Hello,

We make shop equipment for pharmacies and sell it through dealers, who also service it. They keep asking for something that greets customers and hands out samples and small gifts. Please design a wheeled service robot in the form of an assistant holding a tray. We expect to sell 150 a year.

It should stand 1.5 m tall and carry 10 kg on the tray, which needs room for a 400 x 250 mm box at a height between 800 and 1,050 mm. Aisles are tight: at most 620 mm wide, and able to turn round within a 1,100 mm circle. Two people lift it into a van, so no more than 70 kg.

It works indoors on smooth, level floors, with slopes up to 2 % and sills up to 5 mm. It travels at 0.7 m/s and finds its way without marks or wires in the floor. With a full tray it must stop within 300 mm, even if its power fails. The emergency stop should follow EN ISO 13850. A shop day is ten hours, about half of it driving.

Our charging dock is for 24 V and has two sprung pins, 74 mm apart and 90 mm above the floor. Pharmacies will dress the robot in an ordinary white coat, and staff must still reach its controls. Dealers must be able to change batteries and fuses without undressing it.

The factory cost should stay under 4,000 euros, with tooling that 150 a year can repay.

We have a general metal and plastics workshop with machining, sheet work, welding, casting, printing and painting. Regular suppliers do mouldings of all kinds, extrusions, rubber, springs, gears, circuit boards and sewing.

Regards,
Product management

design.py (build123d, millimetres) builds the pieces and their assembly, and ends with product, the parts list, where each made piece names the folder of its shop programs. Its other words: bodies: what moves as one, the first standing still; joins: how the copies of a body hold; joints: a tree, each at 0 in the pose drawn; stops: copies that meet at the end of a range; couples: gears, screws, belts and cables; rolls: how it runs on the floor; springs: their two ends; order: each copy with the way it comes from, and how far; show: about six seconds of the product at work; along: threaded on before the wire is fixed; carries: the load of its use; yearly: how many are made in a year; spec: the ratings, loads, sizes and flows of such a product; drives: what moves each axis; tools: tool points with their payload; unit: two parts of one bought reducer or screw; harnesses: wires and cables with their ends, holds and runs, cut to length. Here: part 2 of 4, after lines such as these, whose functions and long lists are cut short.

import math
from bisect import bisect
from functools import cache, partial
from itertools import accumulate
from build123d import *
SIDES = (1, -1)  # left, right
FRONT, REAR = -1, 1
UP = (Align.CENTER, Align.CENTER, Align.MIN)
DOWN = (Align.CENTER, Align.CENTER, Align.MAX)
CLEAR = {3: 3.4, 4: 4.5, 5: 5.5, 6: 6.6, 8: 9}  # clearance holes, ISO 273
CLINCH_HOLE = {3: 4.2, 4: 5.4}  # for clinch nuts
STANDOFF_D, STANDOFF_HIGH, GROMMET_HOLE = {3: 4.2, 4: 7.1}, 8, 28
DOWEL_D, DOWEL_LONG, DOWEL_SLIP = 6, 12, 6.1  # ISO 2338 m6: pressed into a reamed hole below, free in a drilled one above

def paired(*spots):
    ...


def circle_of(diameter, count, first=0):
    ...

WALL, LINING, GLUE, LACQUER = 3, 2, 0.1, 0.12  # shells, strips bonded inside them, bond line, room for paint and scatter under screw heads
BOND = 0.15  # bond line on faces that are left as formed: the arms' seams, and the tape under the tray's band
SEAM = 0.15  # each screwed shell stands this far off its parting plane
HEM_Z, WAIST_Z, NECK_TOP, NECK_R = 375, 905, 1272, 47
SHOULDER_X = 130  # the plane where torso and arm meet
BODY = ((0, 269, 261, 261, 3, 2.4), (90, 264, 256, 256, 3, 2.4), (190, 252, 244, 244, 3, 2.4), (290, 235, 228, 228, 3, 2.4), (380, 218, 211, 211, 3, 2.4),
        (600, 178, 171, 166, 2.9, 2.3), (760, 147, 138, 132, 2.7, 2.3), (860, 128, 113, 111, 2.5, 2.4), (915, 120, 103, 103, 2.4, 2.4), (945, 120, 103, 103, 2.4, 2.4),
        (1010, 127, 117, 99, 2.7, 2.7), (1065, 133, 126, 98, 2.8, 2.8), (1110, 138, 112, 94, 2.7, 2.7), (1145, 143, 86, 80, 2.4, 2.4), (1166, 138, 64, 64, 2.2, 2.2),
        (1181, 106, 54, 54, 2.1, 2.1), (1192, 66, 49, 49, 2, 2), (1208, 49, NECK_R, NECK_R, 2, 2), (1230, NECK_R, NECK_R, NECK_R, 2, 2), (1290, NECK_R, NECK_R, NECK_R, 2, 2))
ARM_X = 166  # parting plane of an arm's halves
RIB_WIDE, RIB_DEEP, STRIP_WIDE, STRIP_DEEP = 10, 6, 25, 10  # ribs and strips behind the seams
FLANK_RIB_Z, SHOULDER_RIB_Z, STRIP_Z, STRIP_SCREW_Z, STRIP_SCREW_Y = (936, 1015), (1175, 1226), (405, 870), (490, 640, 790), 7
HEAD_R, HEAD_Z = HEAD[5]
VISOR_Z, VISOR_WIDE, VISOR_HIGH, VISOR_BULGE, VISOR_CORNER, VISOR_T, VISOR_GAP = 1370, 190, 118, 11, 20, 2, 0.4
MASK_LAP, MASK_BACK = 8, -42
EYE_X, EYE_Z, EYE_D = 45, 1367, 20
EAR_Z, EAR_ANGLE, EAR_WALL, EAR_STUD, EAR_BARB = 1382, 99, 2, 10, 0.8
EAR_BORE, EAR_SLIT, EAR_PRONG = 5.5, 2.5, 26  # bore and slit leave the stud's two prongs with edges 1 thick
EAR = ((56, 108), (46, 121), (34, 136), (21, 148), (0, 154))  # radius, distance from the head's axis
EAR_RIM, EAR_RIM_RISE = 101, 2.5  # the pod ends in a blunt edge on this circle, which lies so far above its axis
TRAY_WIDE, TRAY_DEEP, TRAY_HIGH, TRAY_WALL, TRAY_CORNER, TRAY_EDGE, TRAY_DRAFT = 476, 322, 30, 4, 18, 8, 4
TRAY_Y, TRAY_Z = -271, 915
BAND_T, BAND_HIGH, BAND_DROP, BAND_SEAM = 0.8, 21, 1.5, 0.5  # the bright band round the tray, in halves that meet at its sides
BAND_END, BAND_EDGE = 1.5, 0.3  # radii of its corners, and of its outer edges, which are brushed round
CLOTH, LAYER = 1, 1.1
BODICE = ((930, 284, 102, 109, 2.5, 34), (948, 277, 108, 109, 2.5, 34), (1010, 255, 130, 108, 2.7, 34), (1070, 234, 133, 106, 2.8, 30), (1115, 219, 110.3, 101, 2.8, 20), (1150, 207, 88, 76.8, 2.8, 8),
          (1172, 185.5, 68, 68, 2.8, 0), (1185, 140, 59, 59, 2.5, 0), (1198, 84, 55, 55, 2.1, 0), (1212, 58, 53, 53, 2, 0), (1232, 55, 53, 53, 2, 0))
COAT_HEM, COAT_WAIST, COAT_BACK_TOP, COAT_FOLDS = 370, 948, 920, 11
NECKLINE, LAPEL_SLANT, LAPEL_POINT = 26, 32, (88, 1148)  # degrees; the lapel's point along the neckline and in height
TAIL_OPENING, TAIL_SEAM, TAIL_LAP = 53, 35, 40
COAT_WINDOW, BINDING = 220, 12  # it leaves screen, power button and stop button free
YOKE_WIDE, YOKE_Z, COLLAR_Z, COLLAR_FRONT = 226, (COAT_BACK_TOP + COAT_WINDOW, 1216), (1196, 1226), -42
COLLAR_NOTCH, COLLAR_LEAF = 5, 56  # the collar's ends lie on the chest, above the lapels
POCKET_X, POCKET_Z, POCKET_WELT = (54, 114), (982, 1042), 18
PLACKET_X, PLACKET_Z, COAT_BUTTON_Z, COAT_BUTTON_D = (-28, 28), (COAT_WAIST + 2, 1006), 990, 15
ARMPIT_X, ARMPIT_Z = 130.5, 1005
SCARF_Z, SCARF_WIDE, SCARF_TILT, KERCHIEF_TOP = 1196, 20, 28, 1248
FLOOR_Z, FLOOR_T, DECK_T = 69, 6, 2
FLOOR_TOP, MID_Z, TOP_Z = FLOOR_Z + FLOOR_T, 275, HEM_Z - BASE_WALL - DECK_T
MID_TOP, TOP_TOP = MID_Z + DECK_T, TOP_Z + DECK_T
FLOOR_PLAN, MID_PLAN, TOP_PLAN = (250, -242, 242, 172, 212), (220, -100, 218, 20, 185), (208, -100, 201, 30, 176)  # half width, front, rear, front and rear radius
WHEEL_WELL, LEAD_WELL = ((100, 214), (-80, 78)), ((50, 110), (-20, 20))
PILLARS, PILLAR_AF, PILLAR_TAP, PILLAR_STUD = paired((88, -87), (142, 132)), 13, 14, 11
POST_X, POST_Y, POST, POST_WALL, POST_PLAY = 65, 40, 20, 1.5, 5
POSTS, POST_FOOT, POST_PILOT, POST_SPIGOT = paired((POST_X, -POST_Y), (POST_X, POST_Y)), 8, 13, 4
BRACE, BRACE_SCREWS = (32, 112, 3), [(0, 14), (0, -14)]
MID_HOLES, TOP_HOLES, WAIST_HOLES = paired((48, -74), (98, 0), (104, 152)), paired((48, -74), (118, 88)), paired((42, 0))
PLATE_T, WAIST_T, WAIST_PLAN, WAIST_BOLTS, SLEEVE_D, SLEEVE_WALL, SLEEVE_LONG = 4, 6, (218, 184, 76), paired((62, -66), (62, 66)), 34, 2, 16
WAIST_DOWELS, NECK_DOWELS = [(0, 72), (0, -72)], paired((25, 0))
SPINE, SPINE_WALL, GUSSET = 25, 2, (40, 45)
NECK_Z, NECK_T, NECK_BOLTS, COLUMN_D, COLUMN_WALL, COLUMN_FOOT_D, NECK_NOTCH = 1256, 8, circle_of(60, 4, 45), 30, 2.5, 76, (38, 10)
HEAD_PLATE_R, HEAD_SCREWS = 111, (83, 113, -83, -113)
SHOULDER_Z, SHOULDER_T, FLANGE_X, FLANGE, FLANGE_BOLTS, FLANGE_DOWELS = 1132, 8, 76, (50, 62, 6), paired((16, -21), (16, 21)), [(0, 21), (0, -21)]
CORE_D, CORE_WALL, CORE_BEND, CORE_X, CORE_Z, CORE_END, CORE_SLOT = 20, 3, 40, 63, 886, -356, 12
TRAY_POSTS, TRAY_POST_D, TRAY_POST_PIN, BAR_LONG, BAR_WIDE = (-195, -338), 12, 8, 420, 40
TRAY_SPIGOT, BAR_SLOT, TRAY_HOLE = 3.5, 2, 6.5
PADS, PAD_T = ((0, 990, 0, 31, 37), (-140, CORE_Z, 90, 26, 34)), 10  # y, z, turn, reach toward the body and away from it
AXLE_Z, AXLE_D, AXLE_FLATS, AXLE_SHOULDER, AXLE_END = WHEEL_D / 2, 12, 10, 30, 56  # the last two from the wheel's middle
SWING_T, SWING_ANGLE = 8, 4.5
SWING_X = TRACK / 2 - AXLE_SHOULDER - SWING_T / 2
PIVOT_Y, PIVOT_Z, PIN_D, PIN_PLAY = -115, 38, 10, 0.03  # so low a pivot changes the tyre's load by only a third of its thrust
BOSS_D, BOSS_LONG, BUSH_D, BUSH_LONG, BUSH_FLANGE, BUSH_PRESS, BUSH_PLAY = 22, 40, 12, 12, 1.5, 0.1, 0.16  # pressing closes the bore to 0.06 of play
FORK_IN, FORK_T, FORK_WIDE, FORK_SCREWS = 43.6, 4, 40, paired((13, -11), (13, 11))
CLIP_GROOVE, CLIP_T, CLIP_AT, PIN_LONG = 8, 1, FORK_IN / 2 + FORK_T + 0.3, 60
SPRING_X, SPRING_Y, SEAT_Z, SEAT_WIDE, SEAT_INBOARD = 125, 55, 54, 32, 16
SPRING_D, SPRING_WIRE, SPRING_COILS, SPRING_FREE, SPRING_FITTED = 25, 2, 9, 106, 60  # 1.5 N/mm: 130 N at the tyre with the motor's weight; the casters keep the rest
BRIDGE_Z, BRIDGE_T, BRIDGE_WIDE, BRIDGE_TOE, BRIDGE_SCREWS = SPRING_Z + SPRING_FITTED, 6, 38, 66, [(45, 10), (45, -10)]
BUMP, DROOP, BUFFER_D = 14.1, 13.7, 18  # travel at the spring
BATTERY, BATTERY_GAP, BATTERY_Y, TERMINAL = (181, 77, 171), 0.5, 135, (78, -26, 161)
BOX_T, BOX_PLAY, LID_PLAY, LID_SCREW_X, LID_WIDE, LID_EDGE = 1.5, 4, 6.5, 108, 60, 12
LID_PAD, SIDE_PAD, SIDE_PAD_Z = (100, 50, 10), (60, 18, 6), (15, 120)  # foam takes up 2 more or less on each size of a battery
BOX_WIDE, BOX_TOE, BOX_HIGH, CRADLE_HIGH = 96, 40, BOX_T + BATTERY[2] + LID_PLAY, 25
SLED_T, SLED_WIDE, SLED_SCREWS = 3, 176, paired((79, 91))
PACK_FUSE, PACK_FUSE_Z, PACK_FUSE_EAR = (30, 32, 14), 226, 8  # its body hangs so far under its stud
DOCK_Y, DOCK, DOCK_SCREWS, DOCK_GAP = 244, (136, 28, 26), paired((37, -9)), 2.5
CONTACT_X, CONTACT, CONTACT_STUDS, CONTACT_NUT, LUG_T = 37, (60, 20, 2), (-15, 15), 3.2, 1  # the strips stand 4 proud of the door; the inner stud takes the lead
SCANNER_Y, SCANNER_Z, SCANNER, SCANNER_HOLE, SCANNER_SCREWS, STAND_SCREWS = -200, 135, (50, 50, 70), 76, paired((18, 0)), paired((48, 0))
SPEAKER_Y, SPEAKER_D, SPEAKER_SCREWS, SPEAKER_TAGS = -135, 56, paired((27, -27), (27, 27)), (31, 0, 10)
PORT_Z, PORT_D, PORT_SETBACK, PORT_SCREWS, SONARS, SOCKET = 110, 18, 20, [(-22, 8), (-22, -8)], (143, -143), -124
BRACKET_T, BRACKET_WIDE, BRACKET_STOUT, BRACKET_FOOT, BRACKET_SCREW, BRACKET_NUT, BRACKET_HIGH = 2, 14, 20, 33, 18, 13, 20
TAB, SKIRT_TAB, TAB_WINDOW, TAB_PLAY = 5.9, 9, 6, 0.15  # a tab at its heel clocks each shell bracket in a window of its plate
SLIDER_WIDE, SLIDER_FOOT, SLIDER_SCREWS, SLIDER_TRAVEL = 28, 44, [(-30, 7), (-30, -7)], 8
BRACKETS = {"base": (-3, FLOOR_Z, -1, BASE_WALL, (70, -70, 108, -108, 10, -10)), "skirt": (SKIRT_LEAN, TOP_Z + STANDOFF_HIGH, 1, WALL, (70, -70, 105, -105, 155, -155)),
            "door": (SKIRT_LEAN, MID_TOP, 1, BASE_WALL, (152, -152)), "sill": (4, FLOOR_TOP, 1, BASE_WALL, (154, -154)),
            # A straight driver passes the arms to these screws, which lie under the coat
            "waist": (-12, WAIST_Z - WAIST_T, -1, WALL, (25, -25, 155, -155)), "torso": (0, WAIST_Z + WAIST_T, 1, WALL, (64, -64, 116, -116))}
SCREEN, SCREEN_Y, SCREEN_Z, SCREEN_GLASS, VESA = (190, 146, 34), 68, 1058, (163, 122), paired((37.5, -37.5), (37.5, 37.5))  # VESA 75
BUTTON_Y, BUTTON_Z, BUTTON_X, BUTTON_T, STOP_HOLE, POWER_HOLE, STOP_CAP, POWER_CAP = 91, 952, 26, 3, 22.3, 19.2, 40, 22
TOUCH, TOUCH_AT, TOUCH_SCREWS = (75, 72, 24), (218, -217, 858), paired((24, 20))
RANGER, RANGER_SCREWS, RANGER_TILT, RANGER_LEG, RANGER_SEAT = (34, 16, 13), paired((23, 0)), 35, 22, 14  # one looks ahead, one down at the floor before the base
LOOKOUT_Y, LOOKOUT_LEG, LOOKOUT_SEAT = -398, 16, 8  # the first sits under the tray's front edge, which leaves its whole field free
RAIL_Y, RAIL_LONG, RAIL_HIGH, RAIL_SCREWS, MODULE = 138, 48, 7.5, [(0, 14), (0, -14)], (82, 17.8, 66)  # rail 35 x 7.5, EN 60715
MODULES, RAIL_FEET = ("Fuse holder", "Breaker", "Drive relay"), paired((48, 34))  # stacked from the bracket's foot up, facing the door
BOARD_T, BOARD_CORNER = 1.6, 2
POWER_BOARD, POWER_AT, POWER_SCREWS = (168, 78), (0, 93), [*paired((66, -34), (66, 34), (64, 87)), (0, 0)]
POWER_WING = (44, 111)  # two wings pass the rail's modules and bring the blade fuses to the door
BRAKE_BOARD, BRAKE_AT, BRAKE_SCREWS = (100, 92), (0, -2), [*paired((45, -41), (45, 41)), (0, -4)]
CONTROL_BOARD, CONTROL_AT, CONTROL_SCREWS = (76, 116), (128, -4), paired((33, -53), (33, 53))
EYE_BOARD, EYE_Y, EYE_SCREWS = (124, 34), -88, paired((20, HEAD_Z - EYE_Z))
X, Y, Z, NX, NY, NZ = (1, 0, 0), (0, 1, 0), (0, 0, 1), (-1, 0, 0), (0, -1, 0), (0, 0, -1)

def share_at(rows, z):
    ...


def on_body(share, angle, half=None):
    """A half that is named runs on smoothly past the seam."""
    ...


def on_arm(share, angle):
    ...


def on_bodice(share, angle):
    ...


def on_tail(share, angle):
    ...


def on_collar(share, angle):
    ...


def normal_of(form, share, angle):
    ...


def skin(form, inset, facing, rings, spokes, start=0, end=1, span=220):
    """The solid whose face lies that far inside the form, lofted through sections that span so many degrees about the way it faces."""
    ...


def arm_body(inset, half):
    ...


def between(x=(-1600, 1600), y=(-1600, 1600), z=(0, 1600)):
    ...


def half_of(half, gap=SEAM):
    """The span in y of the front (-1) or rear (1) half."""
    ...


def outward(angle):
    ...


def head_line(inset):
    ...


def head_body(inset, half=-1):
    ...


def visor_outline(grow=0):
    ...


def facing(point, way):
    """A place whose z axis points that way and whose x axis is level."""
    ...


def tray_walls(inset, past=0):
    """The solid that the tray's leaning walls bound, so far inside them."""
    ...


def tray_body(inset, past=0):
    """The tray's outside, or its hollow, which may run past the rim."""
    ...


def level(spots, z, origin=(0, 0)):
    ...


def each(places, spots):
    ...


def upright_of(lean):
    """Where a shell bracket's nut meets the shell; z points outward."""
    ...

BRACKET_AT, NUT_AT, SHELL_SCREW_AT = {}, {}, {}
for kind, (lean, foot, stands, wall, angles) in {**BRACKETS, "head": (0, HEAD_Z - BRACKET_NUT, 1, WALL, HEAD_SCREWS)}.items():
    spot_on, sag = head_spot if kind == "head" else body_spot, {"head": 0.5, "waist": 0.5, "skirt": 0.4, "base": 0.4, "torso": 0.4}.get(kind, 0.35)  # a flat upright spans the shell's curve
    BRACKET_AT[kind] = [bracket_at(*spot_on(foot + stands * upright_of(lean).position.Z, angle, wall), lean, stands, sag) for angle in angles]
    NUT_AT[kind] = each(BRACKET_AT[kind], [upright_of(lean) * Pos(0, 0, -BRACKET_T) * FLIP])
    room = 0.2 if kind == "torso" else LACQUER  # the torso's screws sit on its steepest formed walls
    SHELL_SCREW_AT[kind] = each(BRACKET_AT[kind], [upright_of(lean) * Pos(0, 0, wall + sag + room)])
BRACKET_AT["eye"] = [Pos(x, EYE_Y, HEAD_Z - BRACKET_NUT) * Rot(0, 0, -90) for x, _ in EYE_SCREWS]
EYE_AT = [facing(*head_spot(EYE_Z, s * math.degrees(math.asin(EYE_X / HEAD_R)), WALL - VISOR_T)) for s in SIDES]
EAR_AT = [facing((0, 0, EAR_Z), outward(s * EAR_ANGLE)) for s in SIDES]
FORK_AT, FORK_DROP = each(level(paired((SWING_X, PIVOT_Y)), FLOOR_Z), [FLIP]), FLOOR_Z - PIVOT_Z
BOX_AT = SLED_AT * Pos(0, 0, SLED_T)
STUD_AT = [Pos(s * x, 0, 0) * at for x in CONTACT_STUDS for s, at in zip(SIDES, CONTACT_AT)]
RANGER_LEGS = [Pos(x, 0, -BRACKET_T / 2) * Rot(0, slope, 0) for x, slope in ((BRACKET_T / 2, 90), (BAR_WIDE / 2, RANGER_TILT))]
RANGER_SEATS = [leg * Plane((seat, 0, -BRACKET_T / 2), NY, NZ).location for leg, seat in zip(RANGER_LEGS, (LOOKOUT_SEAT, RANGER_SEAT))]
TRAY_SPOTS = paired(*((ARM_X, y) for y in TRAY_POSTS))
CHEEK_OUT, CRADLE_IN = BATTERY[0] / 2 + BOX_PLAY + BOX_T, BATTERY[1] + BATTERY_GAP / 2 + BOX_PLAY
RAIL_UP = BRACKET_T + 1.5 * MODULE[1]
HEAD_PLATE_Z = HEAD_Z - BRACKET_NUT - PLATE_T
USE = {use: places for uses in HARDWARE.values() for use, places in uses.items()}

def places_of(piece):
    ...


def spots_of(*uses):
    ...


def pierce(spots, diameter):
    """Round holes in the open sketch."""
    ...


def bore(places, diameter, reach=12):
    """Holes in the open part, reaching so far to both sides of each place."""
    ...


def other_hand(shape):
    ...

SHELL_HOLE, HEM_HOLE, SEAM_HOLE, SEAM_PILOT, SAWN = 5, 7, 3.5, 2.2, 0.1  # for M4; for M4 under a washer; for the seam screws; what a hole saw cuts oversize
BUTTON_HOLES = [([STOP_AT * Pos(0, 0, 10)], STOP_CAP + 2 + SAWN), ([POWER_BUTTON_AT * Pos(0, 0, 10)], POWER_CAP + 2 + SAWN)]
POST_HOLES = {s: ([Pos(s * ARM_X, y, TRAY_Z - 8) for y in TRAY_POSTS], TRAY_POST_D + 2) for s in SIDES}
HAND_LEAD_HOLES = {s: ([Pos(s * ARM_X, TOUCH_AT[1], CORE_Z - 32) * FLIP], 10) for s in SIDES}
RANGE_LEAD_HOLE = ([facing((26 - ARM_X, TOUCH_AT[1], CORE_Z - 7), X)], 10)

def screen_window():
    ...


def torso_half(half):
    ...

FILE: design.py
def make_torso_back():
    with BuildPart() as shell:
        add(torso_half(REAR))
        extrude(Plane.XZ * screen_window(), 200, dir=Y, mode=Mode.SUBTRACT)
        for places, diameter in [(USE["torso back"], SHELL_HOLE), *BUTTON_HOLES]:
            bore(places, diameter)
    return shell.part


@cache
def arm_half(half):
    with BuildPart() as shell:
        add(arm_body(0, half))
        add(between(x=(ARM_X + BOND / 2, 300) if half > 0 else (SHOULDER_X + SEAM, ARM_X - BOND / 2)), mode=Mode.INTERSECT)
        add(arm_body(WALL, half), mode=Mode.SUBTRACT)
        bore(*POST_HOLES[1])
    return shell.part


def drilled(shape, places, diameter):
    with BuildPart() as piece:
        add(shape)
        bore(places, diameter)
    return piece.part


def make_left_arm_outer():
    return drilled(arm_half(1), *HAND_LEAD_HOLES[1])


def make_left_arm_inner():
    return drilled(arm_half(-1), *HAND_LEAD_HOLES[1])


def make_right_arm_outer():
    return other_hand(make_left_arm_outer())


def make_right_arm_inner():
    return drilled(other_hand(make_left_arm_inner()), *RANGE_LEAD_HOLE)


CHIN_Z = 1250  # where the head's inside just clears the neck


def head_half(half):
    with BuildPart() as shell:
        add(head_body(0, half))
        add(between(y=half_of(half), z=(CHIN_Z, 1600)), mode=Mode.INTERSECT)
        add(head_body(WALL, half), mode=Mode.SUBTRACT)
    return shell.part


def make_head_front():
    with BuildPart() as shell:
        add(head_half(FRONT))
        extrude(Plane.XZ * visor_outline(VISOR_GAP), 200, dir=NY, mode=Mode.SUBTRACT)
        bore(USE["head front"], SHELL_HOLE)
    return shell.part


def make_head_back():
    with BuildPart() as shell:
        add(head_half(REAR))
        bore(USE["head back"], SHELL_HOLE)
        bore(each(EAR_AT, [Pos(0, 0, HEAD_R)]), EAR_STUD + 0.2)
    return shell.part


def make_visor():
    with BuildPart() as visor:
        add(head_body(WALL - VISOR_T))
        extrude(Plane.XZ * visor_outline(), 200, dir=NY, mode=Mode.INTERSECT)
        add(head_body(WALL), mode=Mode.SUBTRACT)
        bore(EYE_AT, EYE_D)
    return visor.part


def make_visor_mask():
    """Bonded behind the window, it is the visor's rebate and keeps light from all but the eyes"""
    with BuildPart() as mask:
        add(head_body(WALL + GLUE))
        add(between(y=(-200, MASK_BACK), z=(VISOR_Z - VISOR_HIGH / 2 - MASK_LAP, VISOR_Z + VISOR_HIGH / 2 + MASK_LAP)), mode=Mode.INTERSECT)
        add(head_body(WALL + GLUE + LINING), mode=Mode.SUBTRACT)
        bore(EYE_AT, EYE_D)
    return mask.part


LENS_LONG, LENS_RIM, LENS_PLAY = 4.8, 2, 0.2
PUPIL_D, PUPIL_ANGLE = 7, 120  # a sunk pupil makes each eye a ring of light
PUPIL_DEEP = PUPIL_D / 2 / math.tan(math.radians(PUPIL_ANGLE / 2))


def make_eye_lens():
    with BuildPart() as lens:
        Cylinder((EYE_D - LENS_PLAY) / 2, LENS_LONG, align=DOWN)
        chamfer(lens.edges().sort_by(Axis.Z)[-1], 0.5)
        with Locations((0, 0, -LENS_LONG)):
            Cylinder(EYE_D / 2 + LENS_RIM, LENS_RIM, align=DOWN)
        Cone(0, PUPIL_D / 2, PUPIL_DEEP, align=DOWN, mode=Mode.SUBTRACT)
    return lens.part


def make_ear_pod():
    """A cap over two of the head's screws; its split stud snaps into the rear half, and its 45 degree ramp lets go at a firm pull."""
    inside = HEAD_R - WALL - 0.35
    with BuildPart() as pod:
        for wall, mode in ((0, Mode.ADD), (EAR_WALL, Mode.SUBTRACT)):
            line = [(max(r - wall, 0), z - wall) for r, z in EAR]
            with BuildSketch(Plane.XZ):
                with BuildLine():
                    Spline(*line, tangents=((-0.7, 0.7), (-1, 0)))
                    Polyline(line[-1], (0, line[0][1]), line[0])
                make_face()
            revolve(axis=Axis.Z, mode=mode)
        with Locations((0, EAR_RIM_RISE)):
            Cylinder(EAR_RIM / 2, 2 * HEAD_R, align=UP, mode=Mode.INTERSECT)
        add(facing((0, 0, EAR_Z), NY).inverse() * head_body(-GLUE), mode=Mode.SUBTRACT)
        with BuildSketch(Plane.XZ):
            r, root = EAR_STUD / 2, EAR[-1][1] - EAR_WALL + 0.5
            Polygon((EAR_BORE / 2, root), (EAR_BORE / 2, inside - 5), (r - 0.6, inside - 5), (r + EAR_BARB, inside - EAR_BARB - 0.5), (r + EAR_BARB, inside - EAR_BARB), (r, inside), (r, root), align=None)
        revolve(axis=Axis.Z)
        with Locations((0, 0, inside - 5)):
            Box(EAR_SLIT, 2 * EAR_STUD, EAR_PRONG, align=UP, mode=Mode.SUBTRACT)
            with Locations((0, r), (0, -r)):  # flats let the barbs pass the round hole
                Box(2 * EAR_STUD, 3, EAR_PRONG, align=UP, mode=Mode.SUBTRACT)
    return pod.part


def make_tray():
    with BuildPart() as tray:
        add(tray_body(0))
        add(tray_body(TRAY_WALL, 1), mode=Mode.SUBTRACT)
        bore(level(TRAY_SPOTS, 0, (0, -TRAY_Y)), TRAY_HOLE)
    return tray.part


def make_tray_band():
    """The front half. It leans with the tray's wall, so that both its edges lie on it."""
    top, lean = TRAY_HIGH - BAND_DROP, math.sin(math.radians(TRAY_DRAFT))
    with BuildPart() as band:
        with BuildSketch(Plane.YZ):
            with Locations((-BAND_SEAM / 2, top)):
                RectangleRounded(TRAY_DEEP, BAND_HIGH, BAND_END, align=(Align.MAX, Align.MAX))
        extrude(amount=TRAY_WIDE, both=True)
        add(tray_walls(-BOND - BAND_T), mode=Mode.INTERSECT)
        add(tray_walls(-BOND), mode=Mode.SUBTRACT)
        outside = [edge for face in band.faces() if -2 * lean < face.normal_at().Z < -lean / 2 for edge in face.edges()]
        fillet([edge for edge in outside if outside.count(edge) == 1], BAND_EDGE)
    return band.part


# ---------------------------------------------------------------- flat ribs behind the seams, on which both halves of a shell register
def seam_line(form, span, angle, square, wide, deep=0, count=24):
    """Where a rib of that width touches the inside of both halves, or a line so much further in. The seam's plane is square to that axis."""
    def inside(share, turn):
        return form(share, angle + turn) - normal_of(form, share, angle + turn) * WALL

    points = []
    for share in (span[0] + (span[1] - span[0]) * k / count for k in range(count + 1)):
        middle, way, sag = inside(share, 0), normal_of(form, share, angle), 0
        for low, high in ((0, 60), (0, -60)):
            for _ in range(14):
                turn = (low + high) / 2
                low, high = (turn, high) if abs((inside(share, turn) - middle).dot(Vector(square))) < wide / 2 else (low, turn)
            sag = max(sag, (middle - inside(share, low)).dot(way))
        point = middle - way * (sag + GLUE + deep)
        points.append((point.X if square == Y else point.Y, point.Z))
    return points


def rib_between(outer, inner, wide):
    with BuildPart() as rib:
        with BuildSketch():
            with BuildLine():
                Spline(*outer)
                Line(outer[-1], inner[-1])
                Spline(*inner)
                Line(inner[0], outer[0])
            make_face()
        extrude(amount=wide)
    return rib.part


def body_rib(heights, wide, deep):
    span = [share_at(BODY, z) for z in heights]
    return rib_between(*(seam_line(on_body, span, 90, Y, wide, depth) for depth in (0, deep)), wide)


def both_seams(wide):
    return [Rot(0, 0, turn) * Plane.XZ.offset(-wide / 2).location for turn in (0, 180)]


STRIP_PILOTS = [both_seams(STRIP_WIDE)[0].inverse() * at * Pos(0, 0, -WALL - STRIP_DEEP / 2) for at in places_of("Seam screw") if at.position.X > 0]


def make_skirt_strip():
    return drilled(body_rib(STRIP_Z, STRIP_WIDE, STRIP_DEEP), STRIP_PILOTS, SEAM_PILOT)


def make_flank_rib():
    return body_rib(FLANK_RIB_Z, RIB_WIDE, 2 * RIB_DEEP)


def make_shoulder_rib():
    return body_rib(SHOULDER_RIB_Z, RIB_WIDE, 1.5 * RIB_DEEP)


def make_head_rib():
    """A horseshoe from cheek to cheek over the crown."""
    inset = WALL + GLUE + RIB_WIDE ** 2 / (8 * HEAD_R)
    halves = [[head_line(depth) @ (k / 24) for k in range(4, 25)] for depth in (inset, inset + RIB_DEEP)]
    return rib_between(*([(p.X, p.Z) for p in half] + [(-p.X, p.Z) for p in half[-2::-1]] for half in halves), RIB_WIDE)


CORE_SEAT = CORE_D / 2 + GLUE
# Ribs in the arm: the stretches of its seam (shares of the way from the fingertips, inner or outer line), then the free edge, whose lands bear on the core
ARM_RIB = ([((0.453, 0.955), 0), ((0.955, 0.3), 180)],
           [(-190, 861), (-40, 845), (12, 852), (27, 882), (31, 1010), (CORE_SEAT, 1010), (CORE_SEAT, 1040), (33, 1040), (38, 1110), (35, 1140), (15, 1161), (-20, 1161), (-42, 1136), (-47, 1105),
            (-35, 1000), (-31, 922), (-46, CORE_Z + CORE_SEAT), (-80, CORE_Z + CORE_SEAT)])
HAND_RIB = ([((0.228, 0.127), 180)], [(-320, CORE_Z - CORE_SEAT), (-244, CORE_Z - CORE_SEAT)])


def arm_rib(stretches, free_edge):
    lines = [seam_line(on_arm, span, angle, X, RIB_WIDE, count=round(150 * abs(span[1] - span[0]))) for span, angle in stretches]
    with BuildPart() as rib:
        with BuildSketch():
            with BuildLine():
                for line in lines:
                    Spline(*line)
                for line, following in zip(lines, lines[1:]):
                    Line(line[-1], following[0])
                FilletPolyline(lines[-1][-1], *free_edge, lines[0][0], radius=3.5)
            make_face()
        extrude(amount=RIB_WIDE)
    return rib.part


def make_arm_rib():
    return arm_rib(*ARM_RIB)


def make_hand_rib():
    return arm_rib(*HAND_RIB)


# ---------------------------------------------------------------- coat and scarves: bought clothes, drawn panel by panel as they hang
def bodice_body(inset):
    return skin(on_bodice, inset, 80, 26, 60)


def yoke_body(inset):
    return skin(on_bodice, inset, 180, 16, 20, start=share_at(BODICE, YOKE_Z[0] - 15))


def tail_body(inset):
    return skin(on_tail, inset, 45, 34, 40)


def coat_back_body(inset):
    return skin(on_tail, inset, 180, 34, 40)


def collar_body(inset):
    return skin(on_collar, inset, 180, 5, 24, span=360)


def scarf_body(inset):
    return skin(on_body, inset, 0, 24, 32, share_at(BODY, SCARF_Z - 60), 1, 360)


NECKLINE_PLANE = Plane((0.5, -max(row[2] for row in BODICE), 0), outward(180 - NECKLINE), outward(90 - NECKLINE))
LAPEL_AT = NECKLINE_PLANE.location * Pos(*LAPEL_POINT) * Rot(0, 0, -LAPEL_SLANT)
FAR = 1600
# Cloth panels: the body that each lies on, how far above it, its own frame, and its span along that frame's axes
PANELS = {"bodice": (bodice_body, 0, NECKLINE_PLANE.location, dict(y=(COAT_WAIST, FAR))),
          "lapel": (bodice_body, LAYER, LAPEL_AT, dict(x=(-FAR, 0), y=(-FAR, 0))),
          "collar end": (bodice_body, LAYER, LAPEL_AT, dict(x=(-FAR, -COLLAR_NOTCH), y=(COLLAR_NOTCH, COLLAR_LEAF))),
          "pocket": (bodice_body, LAYER, Plane.XZ.location, dict(x=POCKET_X, y=POCKET_Z)),
          "welt": (bodice_body, 2 * LAYER, Plane.XZ.location, dict(x=POCKET_X, y=(POCKET_Z[1] - POCKET_WELT, POCKET_Z[1]))),
          "placket": (bodice_body, LAYER, Plane.XZ.location, dict(x=PLACKET_X, y=PLACKET_Z, z=(100, FAR))),
          "yoke": (yoke_body, LAYER, facing((0, 2, 0), Y), dict(x=(-YOKE_WIDE / 2, YOKE_WIDE / 2), y=YOKE_Z)),
          "collar": (collar_body, 0, Location(), dict(y=(COLLAR_FRONT, FAR), z=COLLAR_Z)),
          "tail": (tail_body, 0, facing(outward(45) * TAIL_SEAM, outward(45)), dict(x=(-TAIL_OPENING, FAR), y=(COAT_HEM, COAT_WAIST))),
          "back": (coat_back_body, LAYER, facing((0, TAIL_LAP, 0), Y), dict(y=(COAT_HEM, COAT_BACK_TOP))),
          "top binding": (yoke_body, 2 * LAYER, facing((0, 2, 0), Y), dict(x=(-YOKE_WIDE / 2, YOKE_WIDE / 2), y=(YOKE_Z[0], YOKE_Z[0] + BINDING))),
          "bottom binding": (coat_back_body, 2 * LAYER, facing((0, TAIL_LAP, 0), Y), dict(x=(-COAT_WINDOW / 2 - BINDING, COAT_WINDOW / 2 + BINDING), y=(COAT_BACK_TOP - BINDING, COAT_BACK_TOP))),
          "side binding": (bodice_body, LAYER, NECKLINE_PLANE.location, dict(x=(2 * LAPEL_POINT[0], FAR), y=(COAT_WAIST, YOKE_Z[0] - GLUE), z=(0, BINDING))),
          "scarf": (scarf_body, LAYER, Pos(0, 0, SCARF_Z) * Rot(SCARF_TILT, 0, 0), dict(z=(0, SCARF_WIDE)))}


@cache
def panel(name):
    body, lift, frame, span = PANELS[name]
    with BuildPart() as cloth:
        add(between(**span))
        add(frame.inverse() * body(-lift), mode=Mode.INTERSECT)
        add(frame.inverse() * body(CLOTH - lift), mode=Mode.SUBTRACT)
    return cloth.part


def panel_at(name, side=1):
    frame = Plane(PANELS[name][2])
    origin, x_dir, z_dir = (Vector(side * v.X, v.Y, v.Z) for v in (frame.origin, frame.x_dir, frame.z_dir))
    return Plane(origin, x_dir * side, z_dir).location


def make_left_bodice():
    return panel("bodice")


def make_right_bodice():
    return other_hand(panel("bodice"))


def make_left_lapel():
    return panel("lapel")


def make_right_lapel():
    return other_hand(panel("lapel"))


def make_left_coat_tail():
    return panel("tail")


def make_right_coat_tail():
    return other_hand(panel("tail"))


def make_coat_back():
    return panel("back")


def make_coat_yoke():
    return panel("yoke")


def make_coat_collar():
    return panel("collar")


def make_left_collar_end():
    return panel("collar end")


def make_right_collar_end():
    return other_hand(panel("collar end"))


def make_top_binding():
    return panel("top binding")


def make_bottom_binding():
    return panel("bottom binding")


def make_left_binding():
    return panel("side binding")


def make_right_binding():
    return other_hand(panel("side binding"))


def make_coat_pocket():
    return panel("pocket")


def make_pocket_welt():
    return panel("welt")


def make_coat_placket():
    """The left front's overlap, buttoned to the right front."""
    return panel("placket")


COAT_BUTTON_AT = facing(on_bodice(share_at(BODICE, COAT_BUTTON_Z), 0), normal_of(on_bodice, share_at(BODICE, COAT_BUTTON_Z), 0)) * Pos(0, 0, LAYER)


def make_coat_button():
    with BuildPart() as button:
        Cylinder(COAT_BUTTON_D / 2, 2.5, align=UP)
        fillet(button.edges().sort_by(Axis.Z)[-1], 1)
        bore(level(circle_of(5, 4, 45), 0), 1.5)
    return button.part


@cache
def make_left_undersleeve():
    """It closes the sleeve between arm and body"""
    with BuildPart() as cloth:
        add(between(x=(ARMPIT_X, ARMPIT_X + CLOTH), z=(COAT_WAIST + 1, ARMPIT_Z)))
        add(bodice_body(CLOTH), mode=Mode.INTERSECT)
    return cloth.part


def make_right_undersleeve():
    return other_hand(make_left_undersleeve())


def make_scarf():
    return panel("scarf")


def make_neckerchief():
    """It covers the neck from the scarf up to the chin."""
    with BuildPart() as cloth:
        add(between(z=(0, KERCHIEF_TOP)))
        add(PANELS["scarf"][2] * between(z=(SCARF_WIDE, FAR)), mode=Mode.INTERSECT)
        add(scarf_body(-LAYER), mode=Mode.INTERSECT)
        add(scarf_body(CLOTH - LAYER), mode=Mode.SUBTRACT)
    return cloth.part


# ---------------------------------------------------------------- chassis and frame
def deck_outline(half, front, rear, front_r, rear_r):
    with BuildSketch() as outline:
        Polygon((-half, front), (half, front), (half, rear), (-half, rear), align=None)
        fillet(outline.vertices().group_by(Axis.Y)[0], front_r)
        fillet(outline.vertices().group_by(Axis.Y)[-1], rear_r)
    return outline.sketch


def tab_windows(width, *kinds):
    """Windows in the open sketch for the tabs of these shell brackets."""
    for place in each([at for kind in kinds for at in BRACKET_AT[kind]], [Pos(TAB_WINDOW / 2 - BRACKET_FOOT - BRACKET_T / 2 - TAB_PLAY, 0)]):
        way = Plane(place).x_dir
        with Locations((place.position.X, place.position.Y)):
            Rectangle(TAB_WINDOW, width + 2 * TAB_PLAY, rotation=math.degrees(math.atan2(way.Y, way.X)), mode=Mode.SUBTRACT)


FLOOR_TAPS = {5: spots_of("casters", "forks", "bridges", "sled"), 4: spots_of("dock", "base feet", "sill feet", "ports", "stand", "speaker")}


def make_floor_plate():
    with BuildSketch() as wells:
        for (x0, x1), (y0, y1) in (WHEEL_WELL, LEAD_WELL):
            with Locations(*paired(((x0 + x1) / 2, (y0 + y1) / 2))):
                Rectangle(x1 - x0, y1 - y0)
        fillet(wells.vertices(), 8)
    with BuildPart() as plate:
        with BuildSketch():
            add(deck_outline(*FLOOR_PLAN))
            add(wells.sketch, mode=Mode.SUBTRACT)
            pierce([(0, SPEAKER_Y)], SPEAKER_D)
            pierce(PILLARS, CLEAR[6])
            pierce(POSTS, POST_PILOT + 0.6)
            tab_windows(BRACKET_STOUT, "sill")
            for size, spots in FLOOR_TAPS.items():
                pierce(spots, size)
        extrude(amount=FLOOR_T)
    return plate.part


def deck(plan, kind, holes):
    with BuildPart() as plate:
        with BuildSketch():
            add(deck_outline(*plan))
            with Locations(*POSTS):
                RectangleRounded(POST + POST_PLAY, POST + POST_PLAY, 3, mode=Mode.SUBTRACT)
            tab_windows(BRACKET_STOUT, kind)
            for spots, diameter in [(PILLARS, CLEAR[6]), *holes]:
                pierce(spots, diameter)
        extrude(amount=DECK_T)
    return plate.part


def make_middle_deck():
    return deck(MID_PLAN, "door", [(MID_HOLES, GROMMET_HOLE), (spots_of("middle units", "power standoffs", "brake standoffs"), CLINCH_HOLE[3]), (spots_of("middle deck nuts"), CLINCH_HOLE[4])])


def make_upper_deck():
    return deck(TOP_PLAN, "skirt", [(TOP_HOLES, GROMMET_HOLE), (spots_of("top units", "control standoffs"), CLINCH_HOLE[3]), (spots_of("deck nuts"), CLINCH_HOLE[4]),
                                    (spots_of("skirt standoffs"), STANDOFF_D[4])])


def make_lower_pillar():
    with BuildPart() as pillar:
        with BuildSketch():
            RegularPolygon(PILLAR_AF / 2, 6, major_radius=False)
        extrude(amount=MID_Z - FLOOR_TOP)
        bore([Pos(), Pos(0, 0, MID_Z - FLOOR_TOP)], 6, PILLAR_TAP)
        bore([Pos(), Pos(0, 0, MID_Z - FLOOR_TOP)], 5, PILLAR_TAP + 3)
    return pillar.part


def make_upper_pillar():
    with BuildPart() as pillar:
        with BuildSketch():
            RegularPolygon(PILLAR_AF / 2, 6, major_radius=False)
        extrude(amount=TOP_Z - MID_TOP)
        with BuildSketch(Plane.XZ):  # M6 stud with its relief
            Polygon((0, 0), (0, -PILLAR_STUD), (2.3, -PILLAR_STUD), (3, 0.7 - PILLAR_STUD), (3, -2), (2.3, -2), (2.3, 0), align=None)
        revolve(axis=Axis.Z)
        bore([Pos(0, 0, TOP_Z - MID_TOP)], 6, PILLAR_TAP)
        bore([Pos(0, 0, TOP_Z - MID_TOP)], 5, PILLAR_TAP + 3)
    return pillar.part


def box_tube(size, wall, length):
    with BuildPart() as tube:
        with BuildSketch():
            RectangleRounded(size, size, 2 * wall)
            RectangleRounded(size - 2 * wall, size - 2 * wall, wall, mode=Mode.SUBTRACT)
        extrude(amount=length)
    return tube.part


def ring(diameter, hole, length):
    with BuildPart() as piece:
        with BuildSketch():
            Circle(diameter / 2)
            pierce([(0, 0)], hole)
        extrude(amount=length)
    return piece.part


POST_LONG = WAIST_Z - WAIST_T - FLOOR_TOP - POST_FOOT
SPINE_LONG = NECK_Z - WAIST_Z - WAIST_T
POST_PLUG = POST - 2 * POST_WALL - 0.4
COLUMN_LONG = HEAD_PLATE_Z - NECK_Z - NECK_T - PLATE_T


def make_post():
    return box_tube(POST, POST_WALL, POST_LONG)


def make_post_foot():
    """A collar between a plug in the tube and a pilot in the floor plate, tapped M8."""
    with BuildPart() as foot:
        Cylinder(POST / 2, POST_FOOT, align=UP)
        Cylinder(POST_PLUG / 2, POST_FOOT + POST_SPIGOT, align=UP)
        Cylinder(POST_PILOT / 2, POST_SPIGOT, align=DOWN)
        chamfer(foot.edges().group_by(Axis.Z)[0] + foot.edges().group_by(Axis.Z)[-1], 1)
        Hole(4)
    return foot.part


def make_post_brace():
    """It holds two posts at their spacing and is screwed to the upper deck."""
    with BuildPart() as brace:
        with BuildSketch():
            RectangleRounded(*BRACE[:2], 5)
            with Locations((0, POST_Y), (0, -POST_Y)):
                RectangleRounded(POST + 0.3, POST + 0.3, 2 * POST_WALL, mode=Mode.SUBTRACT)
            pierce(BRACE_SCREWS, CLEAR[5])
        extrude(amount=BRACE[2])
    return brace.part


def waist_disc(kind, holes):
    with BuildPart() as plate:
        with BuildSketch():
            RectangleRounded(*WAIST_PLAN)
            tab_windows(BRACKET_WIDE, kind)
            for spots, diameter in [(WAIST_HOLES, SLEEVE_D + 2 * GLUE), *holes]:
                pierce(spots, diameter)
        extrude(amount=WAIST_T)
    return plate.part


def make_waist_plate():
    return waist_disc("waist", [(WAIST_BOLTS, 6), (WAIST_DOWELS, DOWEL_D), (spots_of("waist feet"), 4)])


def make_waist_flange():
    return waist_disc("torso", [(WAIST_BOLTS, CLEAR[6]), (WAIST_DOWELS, DOWEL_SLIP), (spots_of("torso feet"), 4), ([(0, 0)], 12)])


def make_waist_sleeve():
    return ring(SLEEVE_D, SLEEVE_D - 2 * SLEEVE_WALL, SLEEVE_LONG)


def make_gusset():
    long, high = GUSSET
    with BuildPart() as gusset:
        with BuildSketch():
            Polygon((4, 0), (long, 0), (long, 5), (5, high), (0, high), (0, 4), align=None)
        extrude(amount=PLATE_T)
    return gusset.part


def make_spine():
    return box_tube(SPINE, SPINE_WALL, SPINE_LONG)


def make_shoulder_bar():
    """A plate across the spine. Each arm stands on it on two dowels and is screwed down from above."""
    with BuildPart() as bar:
        with BuildSketch():
            RectangleRounded(2 * FLANGE_X + FLANGE[0], FLANGE[1], 5)
            RectangleRounded(SPINE + 0.3, SPINE + 0.3, 2 * SPINE_WALL, mode=Mode.SUBTRACT)
            pierce(spots_of("shoulder 1", "shoulder 2"), 6)
            pierce(spots_of("shoulder dowels"), DOWEL_D)
        extrude(amount=SHOULDER_T)
    return bar.part


def make_core_flange():
    with BuildPart() as flange:
        with BuildSketch():
            RectangleRounded(*FLANGE[:2], 5)
            with Locations((CORE_X - FLANGE_X, 0)):
                Rectangle(FLANGE[0], CORE_SLOT, align=(Align.MIN, Align.CENTER), mode=Mode.SUBTRACT)
            pierce(FLANGE_BOLTS, CLEAR[6])
            pierce(FLANGE_DOWELS, DOWEL_SLIP)
        extrude(amount=FLANGE[2])
    return flange.part


NECK_FLANGE_R, NECK_TAP = NECK_R - WALL - 0.2, 10


def make_neck_flange():
    with BuildPart() as flange:
        with BuildSketch():
            Circle(NECK_FLANGE_R)
            with Locations((NECK_FLANGE_R, 0)):
                SlotCenterToCenter(2 * (NECK_FLANGE_R - NECK_NOTCH[0]), NECK_NOTCH[1], mode=Mode.SUBTRACT)
            pierce([(0, 0)], 12)
            pierce(NECK_BOLTS, 5)
            pierce(NECK_DOWELS, DOWEL_D)
        extrude(amount=NECK_T)
        sides = [facing((0, half * NECK_FLANGE_R, NECK_T / 2), Y) for half in (FRONT, REAR)]
        bore(sides, 4, NECK_TAP)
        bore(sides, 3.3, NECK_TAP + 3)
    return flange.part

def make_column_foot():
    with BuildPart() as foot:
        with BuildSketch():
            Circle(COLUMN_FOOT_D / 2)
            pierce([(NECK_NOTCH[0], 0)], NECK_NOTCH[1])
            pierce([(0, 0)], COLUMN_D - 2 * COLUMN_WALL)
            pierce(NECK_BOLTS, CLEAR[5])
            pierce(NECK_DOWELS, DOWEL_SLIP)
        extrude(amount=PLATE_T)
    return foot.part


def make_neck_column():
    return ring(COLUMN_D, COLUMN_D - 2 * COLUMN_WALL, COLUMN_LONG)


def make_head_plate():
    """A cross that carries the head's halves and the eyes, and leaves the column's screws free from above."""
    half = [(33, EYE_Y + 3), (33, -48), (12, -38), (12, -14), (60, -14), (72, -25), (HEAD_PLATE_R - 2, -25), (HEAD_PLATE_R, 0), (HEAD_PLATE_R - 9, 49), (76, 49), (45, 14), (14, 14), (10, 21)]
    with BuildPart() as plate:
        with BuildSketch() as outline:
            Polygon(*half, *((-x, y) for x, y in reversed(half)), align=None)
            fillet(outline.vertices(), 3)
            pierce([(0, 0)], COLUMN_D - 2 * COLUMN_WALL)
            pierce(spots_of("head feet", "eye feet"), 4)
            tab_windows(BRACKET_WIDE, "head", "eye")
        extrude(amount=PLATE_T)
    return plate.part


CORE_LEGS = (ARM_X - CORE_X, SHOULDER_Z - CORE_Z, -CORE_END)  # outward, down, forward


@cache
def make_left_arm_core():
    out, down, forward = CORE_LEGS
    with BuildPart() as core:
        with BuildLine():
            Line((0, 0, 0), (out - CORE_BEND, 0, 0))
            TangentArc((out - CORE_BEND, 0, 0), (out, 0, -CORE_BEND), tangent=X)
            Line((out, 0, -CORE_BEND), (out, 0, CORE_BEND - down))
            TangentArc((out, 0, CORE_BEND - down), (out, -CORE_BEND, -down), tangent=NZ)
            Line((out, -CORE_BEND, -down), (out, -forward, -down))
        with BuildSketch(Plane.YZ):
            Circle(CORE_D / 2)
            Circle(CORE_D / 2 - CORE_WALL, mode=Mode.SUBTRACT)
        sweep()
        bore([Pos(out, y, -down) for y in TRAY_POSTS], TRAY_POST_PIN + 0.2)
    return core.part


def make_right_arm_core():
    return other_hand(make_left_arm_core())


TRAY_POST_HIGH, TRAY_POST_TAP = TRAY_Z - PLATE_T - CORE_Z - CORE_D / 2, 13
TRAY_POST_TOP = TRAY_POST_HIGH + TRAY_SPIGOT


def make_tray_post():
    with BuildPart() as post:
        Cylinder(TRAY_POST_D / 2, TRAY_POST_HIGH, align=UP)
        Cylinder(TRAY_POST_PIN / 2, CORE_D, align=DOWN)
        Cylinder(TRAY_POST_PIN / 2, TRAY_POST_TOP, align=UP)
        chamfer(post.edges().group_by(Axis.Z)[0] + post.edges().group_by(Axis.Z)[-1], 0.5)
        bore([Pos(0, 0, TRAY_POST_TOP)], 5, TRAY_POST_TAP)
        bore([Pos(0, 0, TRAY_POST_TOP)], 4.2, TRAY_POST_TAP + 2.5)
    return post.part


def make_tray_bar():
    with BuildPart() as bar:
        with BuildSketch():
            RectangleRounded(BAR_LONG, BAR_WIDE, 5)
            pierce([(ARM_X, 0)], TRAY_POST_PIN + 0.3)  # a hole and a slot for the posts' spigots
            with Locations((-ARM_X, 0)):
                SlotCenterToCenter(BAR_SLOT, TRAY_POST_PIN + 0.3, mode=Mode.SUBTRACT)
        extrude(amount=PLATE_T)
    return bar.part


def core_pad(inward, outward_reach):
    """A foam saddle that is pushed over the core and bonded to both halves of the arm."""
    with BuildPart() as pad:
        with BuildSketch():
            with Locations(((outward_reach - inward) / 2, 0)):
                SlotOverall(inward + outward_reach, CORE_D + 10)
            pierce([(0, 0)], CORE_D)
            Rectangle(CORE_D - 4, CORE_D, align=(Align.CENTER, Align.MAX), mode=Mode.SUBTRACT)
        extrude(amount=PAD_T)
    return pad.part


def make_upper_arm_pad():
    return core_pad(*PADS[0][3:])


def make_forearm_pad():
    return core_pad(*PADS[1][3:])


# ---------------------------------------------------------------- bent brackets
def bent(line, thickness, width, radius=None):
    """A strip that follows this middle line in the XZ plane, with an inside radius of one thickness unless another is given."""
    with BuildPart() as strip:
        with BuildSketch(Plane.XZ):
            with BuildLine():
                FilletPolyline(*line, radius=(radius or thickness) + thickness / 2)
            trace(line_width=thickness)
        extrude(amount=width / 2, both=True)
    return strip.part


def top_hat(reach, half, height, thickness):
    low, high = thickness / 2, height - thickness / 2
    return [(-reach, low), (-half, low), (-half, high), (half, high), (half, low), (reach, low)]


def channel(width, height, thickness):
    half, low = (width - thickness) / 2, thickness / 2
    return [(-half, height), (-half, low), (half, low), (half, height)]


def bracket_line(lean, tab=TAB):
    middle, a = BRACKET_T / 2, math.radians(lean)
    return [(-BRACKET_FOOT, -tab), (-BRACKET_FOOT, middle), (-middle / math.cos(a) - middle * math.tan(a), middle),
            (-middle * math.cos(a) - BRACKET_HIGH * math.sin(a), BRACKET_HIGH * math.cos(a) - middle * math.sin(a))]


def shell_bracket(lean, width=BRACKET_WIDE, tab=TAB):
    with BuildPart() as bracket:
        add(bent(bracket_line(lean, tab), BRACKET_T, width))
        bore([Pos(-BRACKET_SCREW, 0)], CLEAR[4], 3)
        bore([upright_of(lean)], CLINCH_HOLE[4], 3)
    return bracket.part


SLIDER_LINE = [(-SLIDER_FOOT, BRACKET_T / 2), *bracket_line(BRACKETS["base"][0])[2:]]


def make_base_bracket():
    with BuildPart() as bracket:
        add(bent(SLIDER_LINE, BRACKET_T, SLIDER_WIDE))
        with BuildSketch():
            with Locations(*SLIDER_SCREWS):
                SlotCenterToCenter(SLIDER_TRAVEL, CLEAR[4])
        extrude(amount=BRACKET_T, mode=Mode.SUBTRACT)
        bore([upright_of(BRACKETS["base"][0])], CLINCH_HOLE[4], 3)
    return bracket.part


def make_sill_bracket():
    return shell_bracket(BRACKETS["sill"][0], BRACKET_STOUT)


def make_skirt_bracket():
    return shell_bracket(BRACKETS["skirt"][0], BRACKET_STOUT, SKIRT_TAB)


def make_waist_bracket():
    return shell_bracket(BRACKETS["waist"][0])


def make_square_bracket():
    return shell_bracket(0)


PORT_LINE = [(-30, BRACKET_T / 2), (-BRACKET_T / 2, BRACKET_T / 2), (-BRACKET_T / 2, PORT_Z - FLOOR_TOP + 15)]


def make_port_bracket():
    with BuildPart() as bracket:
        add(bent(PORT_LINE, BRACKET_T, 30))
        bore(level(PORT_SCREWS, 0), CLEAR[4], 3)
        bore([facing((0, 0, PORT_Z - FLOOR_TOP), X)], PORT_D + 0.4, 3)
    return bracket.part


STAND_LINE = top_hat(STAND_SCREWS[0][0] + 8, 35, SCANNER_Z - FLOOR_TOP, BRACKET_T)


def make_scanner_stand():
    with BuildPart() as stand:
        add(bent(STAND_LINE, BRACKET_T, SCANNER[1] - 10))
        bore(level(STAND_SCREWS, 0), CLEAR[5], 3)
        bore(level(SCANNER_SCREWS, SCANNER_Z - FLOOR_TOP), CLEAR[3], 3)
    return stand.part


SCREEN_LINE = [(x, -z) for x, z in top_hat(46, 25, SCREEN_Y - SPINE / 2, BRACKET_T)]


def make_screen_bracket():
    with BuildPart() as bracket:
        add(bent(SCREEN_LINE, BRACKET_T, 90))
        bore(level(VESA, 0), 5, 3)
    return bracket.part


BUTTON_HIGH = BUTTON_Z - WAIST_Z - WAIST_T


def make_button_bracket():
    with BuildPart() as bracket:
        with BuildSketch() as outline:
            Rectangle(2 * BUTTON_X + 34, BUTTON_HIGH + 17, align=(Align.CENTER, Align.MIN))
            fillet(outline.vertices().group_by(Axis.Y)[-1], 6)
            for s, hole in zip(SIDES, (STOP_HOLE, POWER_HOLE)):
                pierce([(s * BUTTON_X, BUTTON_HIGH)], hole)
        extrude(amount=BUTTON_T)
    return bracket.part


HANGER_DROP = TRAY_Z - PLATE_T - TOUCH_AT[2]
HANGER_LINE = [(-24, -BRACKET_T / 2), (-BRACKET_T / 2, -BRACKET_T / 2), (-BRACKET_T / 2, 10 - HANGER_DROP)]


def make_sensor_hanger():
    with BuildPart() as hanger:
        add(bent(HANGER_LINE, BRACKET_T, 72))
        bore(each([facing((0, 0, -HANGER_DROP), X)], level(TOUCH_SCREWS, 0)), CLEAR[4], 3)
    return hanger.part


def ranger_line(heel, leg, long):
    return [(heel, -BRACKET_T / 2), *((at.position.X, at.position.Z) for at in (leg, leg * Pos(long, 0)))]


LOOKOUT_LINE = ranger_line(TRAY_POSTS[1] - LOOKOUT_Y, RANGER_LEGS[0], LOOKOUT_LEG)
RANGER_LINE = ranger_line(-BAR_WIDE / 4, RANGER_LEGS[1], RANGER_LEG)
LOOKOUT_TAPS, RANGER_TAPS = (each([seat], level(RANGER_SCREWS, 0)) for seat in RANGER_SEATS)


def ranger_bracket(line, taps):
    with BuildPart() as bracket:
        add(bent(line, BRACKET_T, 2 * RANGER_SCREWS[0][0] + 12))
        bore(taps, 3, 3)
    return bracket.part


def make_lookout_bracket():
    return ranger_bracket(LOOKOUT_LINE, LOOKOUT_TAPS)


def make_range_bracket():
    return ranger_bracket(RANGER_LINE, RANGER_TAPS)


RAIL_LIP = 2 * RAIL_UP - BRACKET_T / 2 + 0.6  # it keeps the modules from riding up the rail
RAIL_LINE = [(14, RAIL_LIP), (-BRACKET_T / 2, RAIL_LIP), (-BRACKET_T / 2, BRACKET_T / 2), (RAIL_FEET[0][1], BRACKET_T / 2)]


def make_rail_bracket():
    reach, at = RAIL_FEET[0]
    with BuildPart() as bracket:
        add(bent(RAIL_LINE, BRACKET_T, 48))
        with BuildSketch():
            with Locations((at, 0)):
                RectangleRounded(20, 2 * reach + 16, 4)
            pierce([(y, x) for x, y in RAIL_FEET], CLEAR[4])
        extrude(amount=BRACKET_T)
        bore(each([facing((0, 0, RAIL_UP), X)], level(RAIL_SCREWS, 0)), CLINCH_HOLE[3], 3)
    return bracket.part


CHEEK_X = CHEEK_OUT - BOX_T / 2
CHEEK_LINE = [(BOX_TOE, BOX_T / 2), (CHEEK_X, BOX_T / 2), (CHEEK_X, BOX_HIGH - BOX_T / 2), (LID_SCREW_X + 8, BOX_HIGH - BOX_T / 2)]
CRADLE_LINE = channel(2 * (CRADLE_IN + BOX_T), CRADLE_HIGH, BOX_T)
LID_LINE = channel(LID_WIDE, LID_EDGE, BRACKET_T)


def make_battery_sled():
    """The pack slides in on it until its tongue sits between the rear posts; two screws hold its ears."""
    (post_x, post_y), ear = POSTS[2], SLED_SCREWS[0][1] + 8
    tongue, shoulder, tail = post_x - POST / 2 - 1, post_y + POST / 2 + 1 - BATTERY_Y, CRADLE_LINE[-1][0]
    half = [(tongue - 8, shoulder - 18), (tongue, shoulder - 6), (tongue, shoulder), (SLED_WIDE / 2, shoulder), (SLED_WIDE / 2, ear), (DOCK[0] / 2 + 2, ear), (DOCK[0] / 2 + 2, tail)]
    with BuildPart() as sled:
        with BuildSketch() as outline:
            Polygon(*half, *((-x, y) for x, y in reversed(half)), align=None)
            fillet(outline.vertices(), 3)
            RectangleRounded(2 * BOX_TOE - 20, BOX_WIDE + 20, 8, mode=Mode.SUBTRACT)
            pierce(SLED_SCREWS, CLEAR[5])
        extrude(amount=SLED_T)
    return sled.part


def make_battery_cradle():
    return bent(CRADLE_LINE, BOX_T, 2 * BOX_TOE - 2)


def make_battery_cheek():
    with BuildPart() as cheek:
        add(bent(CHEEK_LINE, BOX_T, BOX_WIDE))
        bore([facing((CHEEK_X, 0, PACK_FUSE_Z - BOX_AT.position.Z), X)], 5, 3)
        bore([Pos(LID_SCREW_X, 0, BOX_HIGH)], CLINCH_HOLE[4], 3)
    return cheek.part


def make_battery_lid():
    with BuildPart() as lid:
        add(bent(LID_LINE, BRACKET_T, SLED_WIDE))
        with BuildSketch():
            RectangleRounded(LID_WIDE - 16, 2 * LID_SCREW_X + 16, 4)
            pierce([(0, s * LID_SCREW_X) for s in SIDES], 5)
        extrude(amount=BRACKET_T)
    return lid.part


def foam_pad(long, wide, thick):
    with BuildPart() as pad:
        with BuildSketch():
            RectangleRounded(long, wide, 3)
        extrude(amount=thick)
    return pad.part


def make_lid_pad():
    return foam_pad(*LID_PAD)


def make_side_pad():
    return foam_pad(*SIDE_PAD)


def make_dock_block():
    with BuildPart() as block:
        Box(*DOCK, align=UP)
        bore(level(DOCK_SCREWS, 0), CLEAR[4], 30)
        bore([facing((at.position.X, 0, at.position.Z - FLOOR_TOP), Y) for at in STUD_AT], CLEAR[4], DOCK[1])
    return block.part


def make_dock_contact():
    with BuildPart() as strip:
        with BuildSketch():
            RectangleRounded(*CONTACT[:2], 3)
            pierce([(x, 0) for x in CONTACT_STUDS], 4)
        extrude(amount=CONTACT[2])
    return strip.part


# ---------------------------------------------------------------- suspension
def make_swing_arm():
    """About the pivot, x toward the axle. The axle's flats sit in a slot that is open below, so that the motor drops out."""
    axle, tail, top = (-PIVOT_Y, AXLE_Z - PIVOT_Z), SPRING_Y + SEAT_WIDE / 2 - PIVOT_Y, SEAT_Z - PIVOT_Z
    with BuildPart() as arm:
        with BuildSketch() as outline:
            Polygon((-16, 16), (-16, -16), (16, -16), (axle[0] - 20, axle[1] - 18), (axle[0] + 13, axle[1] - 18), (axle[0] + 28, top - 18), (tail, top - 18), (tail, top),
                    (axle[0] + 31, top), (axle[0] + 16, axle[1] + 26), (axle[0] - 16, axle[1] + 26), (16, 16), align=None)
            fillet([v for v in outline.vertices() if v.X < tail - 1], 10)
            pierce([(0, 0)], BOSS_D + 0.3)
            with Locations(axle):
                add(axle_section(0.2), mode=Mode.SUBTRACT)
                Rectangle(AXLE_FLATS + 0.2, 2 * AXLE_D, align=(Align.CENTER, Align.MAX), mode=Mode.SUBTRACT)
        extrude(amount=SWING_T)
    return arm.part


def axle_section(play=0):
    with BuildSketch() as section:
        Circle((AXLE_D + play) / 2)
        Rectangle(AXLE_FLATS + play, 2 * AXLE_D, mode=Mode.INTERSECT)
    return section.sketch


def make_pivot_boss():
    with BuildPart() as boss:
        Cylinder(BOSS_D / 2, BOSS_LONG)
        Hole(BUSH_D / 2)
        chamfer(boss.edges().filter_by(GeomType.CIRCLE), 0.5)
    return boss.part


def make_pivot_bush():
    hole, seat = (PIN_D + BUSH_PLAY) / 2, (BUSH_D + BUSH_PRESS) / 2
    with BuildPart() as bush:
        with BuildSketch(Plane.XZ):
            Polygon((hole, BUSH_FLANGE), (hole, -BUSH_LONG), (seat - 0.4, -BUSH_LONG), (seat, 0.8 - BUSH_LONG), (seat, 0), (BOSS_D / 2 - 2, 0), (BOSS_D / 2 - 2, BUSH_FLANGE), align=None)
        revolve(axis=Axis.Z)
    return bush.part


def make_pivot_pin():
    with BuildPart() as pin:
        Cylinder((PIN_D - PIN_PLAY) / 2, PIN_LONG)
        chamfer(pin.edges().filter_by(GeomType.CIRCLE), 0.6)
        with BuildSketch(Plane.XZ):  # grooves for DIN 6799
            with Locations(*((CLIP_GROOVE / 2 + 1, s * (CLIP_AT + CLIP_T / 2)) for s in SIDES)):
                Rectangle(2, CLIP_T + 0.05)
        revolve(axis=Axis.Z, mode=Mode.SUBTRACT)
    return pin.part


FORK_LINE = channel(FORK_IN + 2 * FORK_T, FORK_DROP + 14, FORK_T)


def make_pivot_fork():
    with BuildPart() as fork:
        add(bent(FORK_LINE, FORK_T, FORK_WIDE))
        bore(level(FORK_SCREWS, 0), CLEAR[5], FORK_T + 1)
        bore([facing((0, 0, FORK_DROP), X)], PIN_D, FORK_IN)
    return fork.part


BRIDGE_LINE = [(BRIDGE_TOE, BRIDGE_T / 2), (30, BRIDGE_T / 2), (30, BRIDGE_Z - FLOOR_TOP + BRIDGE_T / 2), (-16, BRIDGE_Z - FLOOR_TOP + BRIDGE_T / 2)]


def make_spring_bridge():
    with BuildPart() as bridge:
        add(bent(BRIDGE_LINE, BRIDGE_T, BRIDGE_WIDE))
        bore(level(BRIDGE_SCREWS, 0), CLEAR[5])
        bore([Pos(0, 0, BRIDGE_Z - FLOOR_TOP)], 6)
    return bridge.part


def make_spring_seat():
    with BuildPart() as seat:
        with BuildSketch():
            with Locations((-SEAT_INBOARD, 0)):
                RectangleRounded(SEAT_INBOARD + SWING_X + SWING_T / 2 - SPRING_X, SEAT_WIDE, 2, align=(Align.MIN, Align.CENTER))
            SlotOverall(12, 7, rotation=90, mode=Mode.SUBTRACT)
        extrude(amount=PLATE_T)
    return seat.part


def make_spring():
    """The room that its coils take"""
    return ring(SPRING_D, SPRING_D - 2 * SPRING_WIRE, SPRING_FITTED)


def make_bump_stop():
    return ring(BUFFER_D, 8, SPRING_FITTED - BUMP)


# ---------------------------------------------------------------- boards
def board_corners(size, wing=None):
    x, y = size[0] / 2, size[1] / 2
    half = [(x, -y), (x, wing[1]), wing, (wing[0], y)] if wing else [(x, -y), (x, y)]
    return [*half, *((-x, y) for x, y in reversed(half))]


def bare_board(corners, screws, hole):
    with BuildPart() as board:
        with BuildSketch() as outline:
            Polygon(*corners, align=None)
            fillet(outline.vertices(), BOARD_CORNER)
            pierce(screws, hole)
        extrude(amount=BOARD_T)
    return board.part


def make_power_board():
    return bare_board(board_corners(POWER_BOARD, POWER_WING), POWER_SCREWS, 3.2)


def make_brake_board():
    return bare_board(board_corners(BRAKE_BOARD), BRAKE_SCREWS, 3.2)


def make_control_board():
    return bare_board(board_corners(CONTROL_BOARD), CONTROL_SCREWS, 3.2)


def make_eye_board():
    return bare_board(board_corners(EYE_BOARD), EYE_SCREWS, 4.3)


# ---------------------------------------------------------------- bought units
HUB_BEARINGS = (-26, 17)


def turned(*outline):
    with BuildPart() as piece:
        with BuildSketch(Plane.XZ):
            Polygon(*outline, align=None)
        revolve(axis=Axis.Z)
    return piece.part


def make_motor_stator():
    """The hub motor's fixed part: hollow axle with two flats, wound stator, planet carrier. z points outward."""
    with BuildPart() as stator:
        add(turned((0, -AXLE_SHOULDER), (8.5, -AXLE_SHOULDER), (8.5, HUB_BEARINGS[0]), (6, HUB_BEARINGS[0]), (6, -18), (8.5, -18), (8.5, -14), (36, -14), (36, 0), (6, 0),
                   (6, 13), (34, 13), (34, 15.5), (8.5, 15.5), (8.5, HUB_BEARINGS[1]), (6, HUB_BEARINGS[1]), (6, 25), (0, 25)))
        with Locations((0, 0, -7)), PolarLocations(30, 18):
            Box(14, 3, 14, mode=Mode.SUBTRACT)
        with Locations((0, 0, 13)), PolarLocations(27, 3):
            Cylinder(17.7, 8, align=DOWN)
        extrude(Pos(0, 0, -AXLE_END) * axle_section(), AXLE_END - AXLE_SHOULDER)
        bore([Pos(0, 0, -AXLE_END)], 7, 1)
    return stator.part
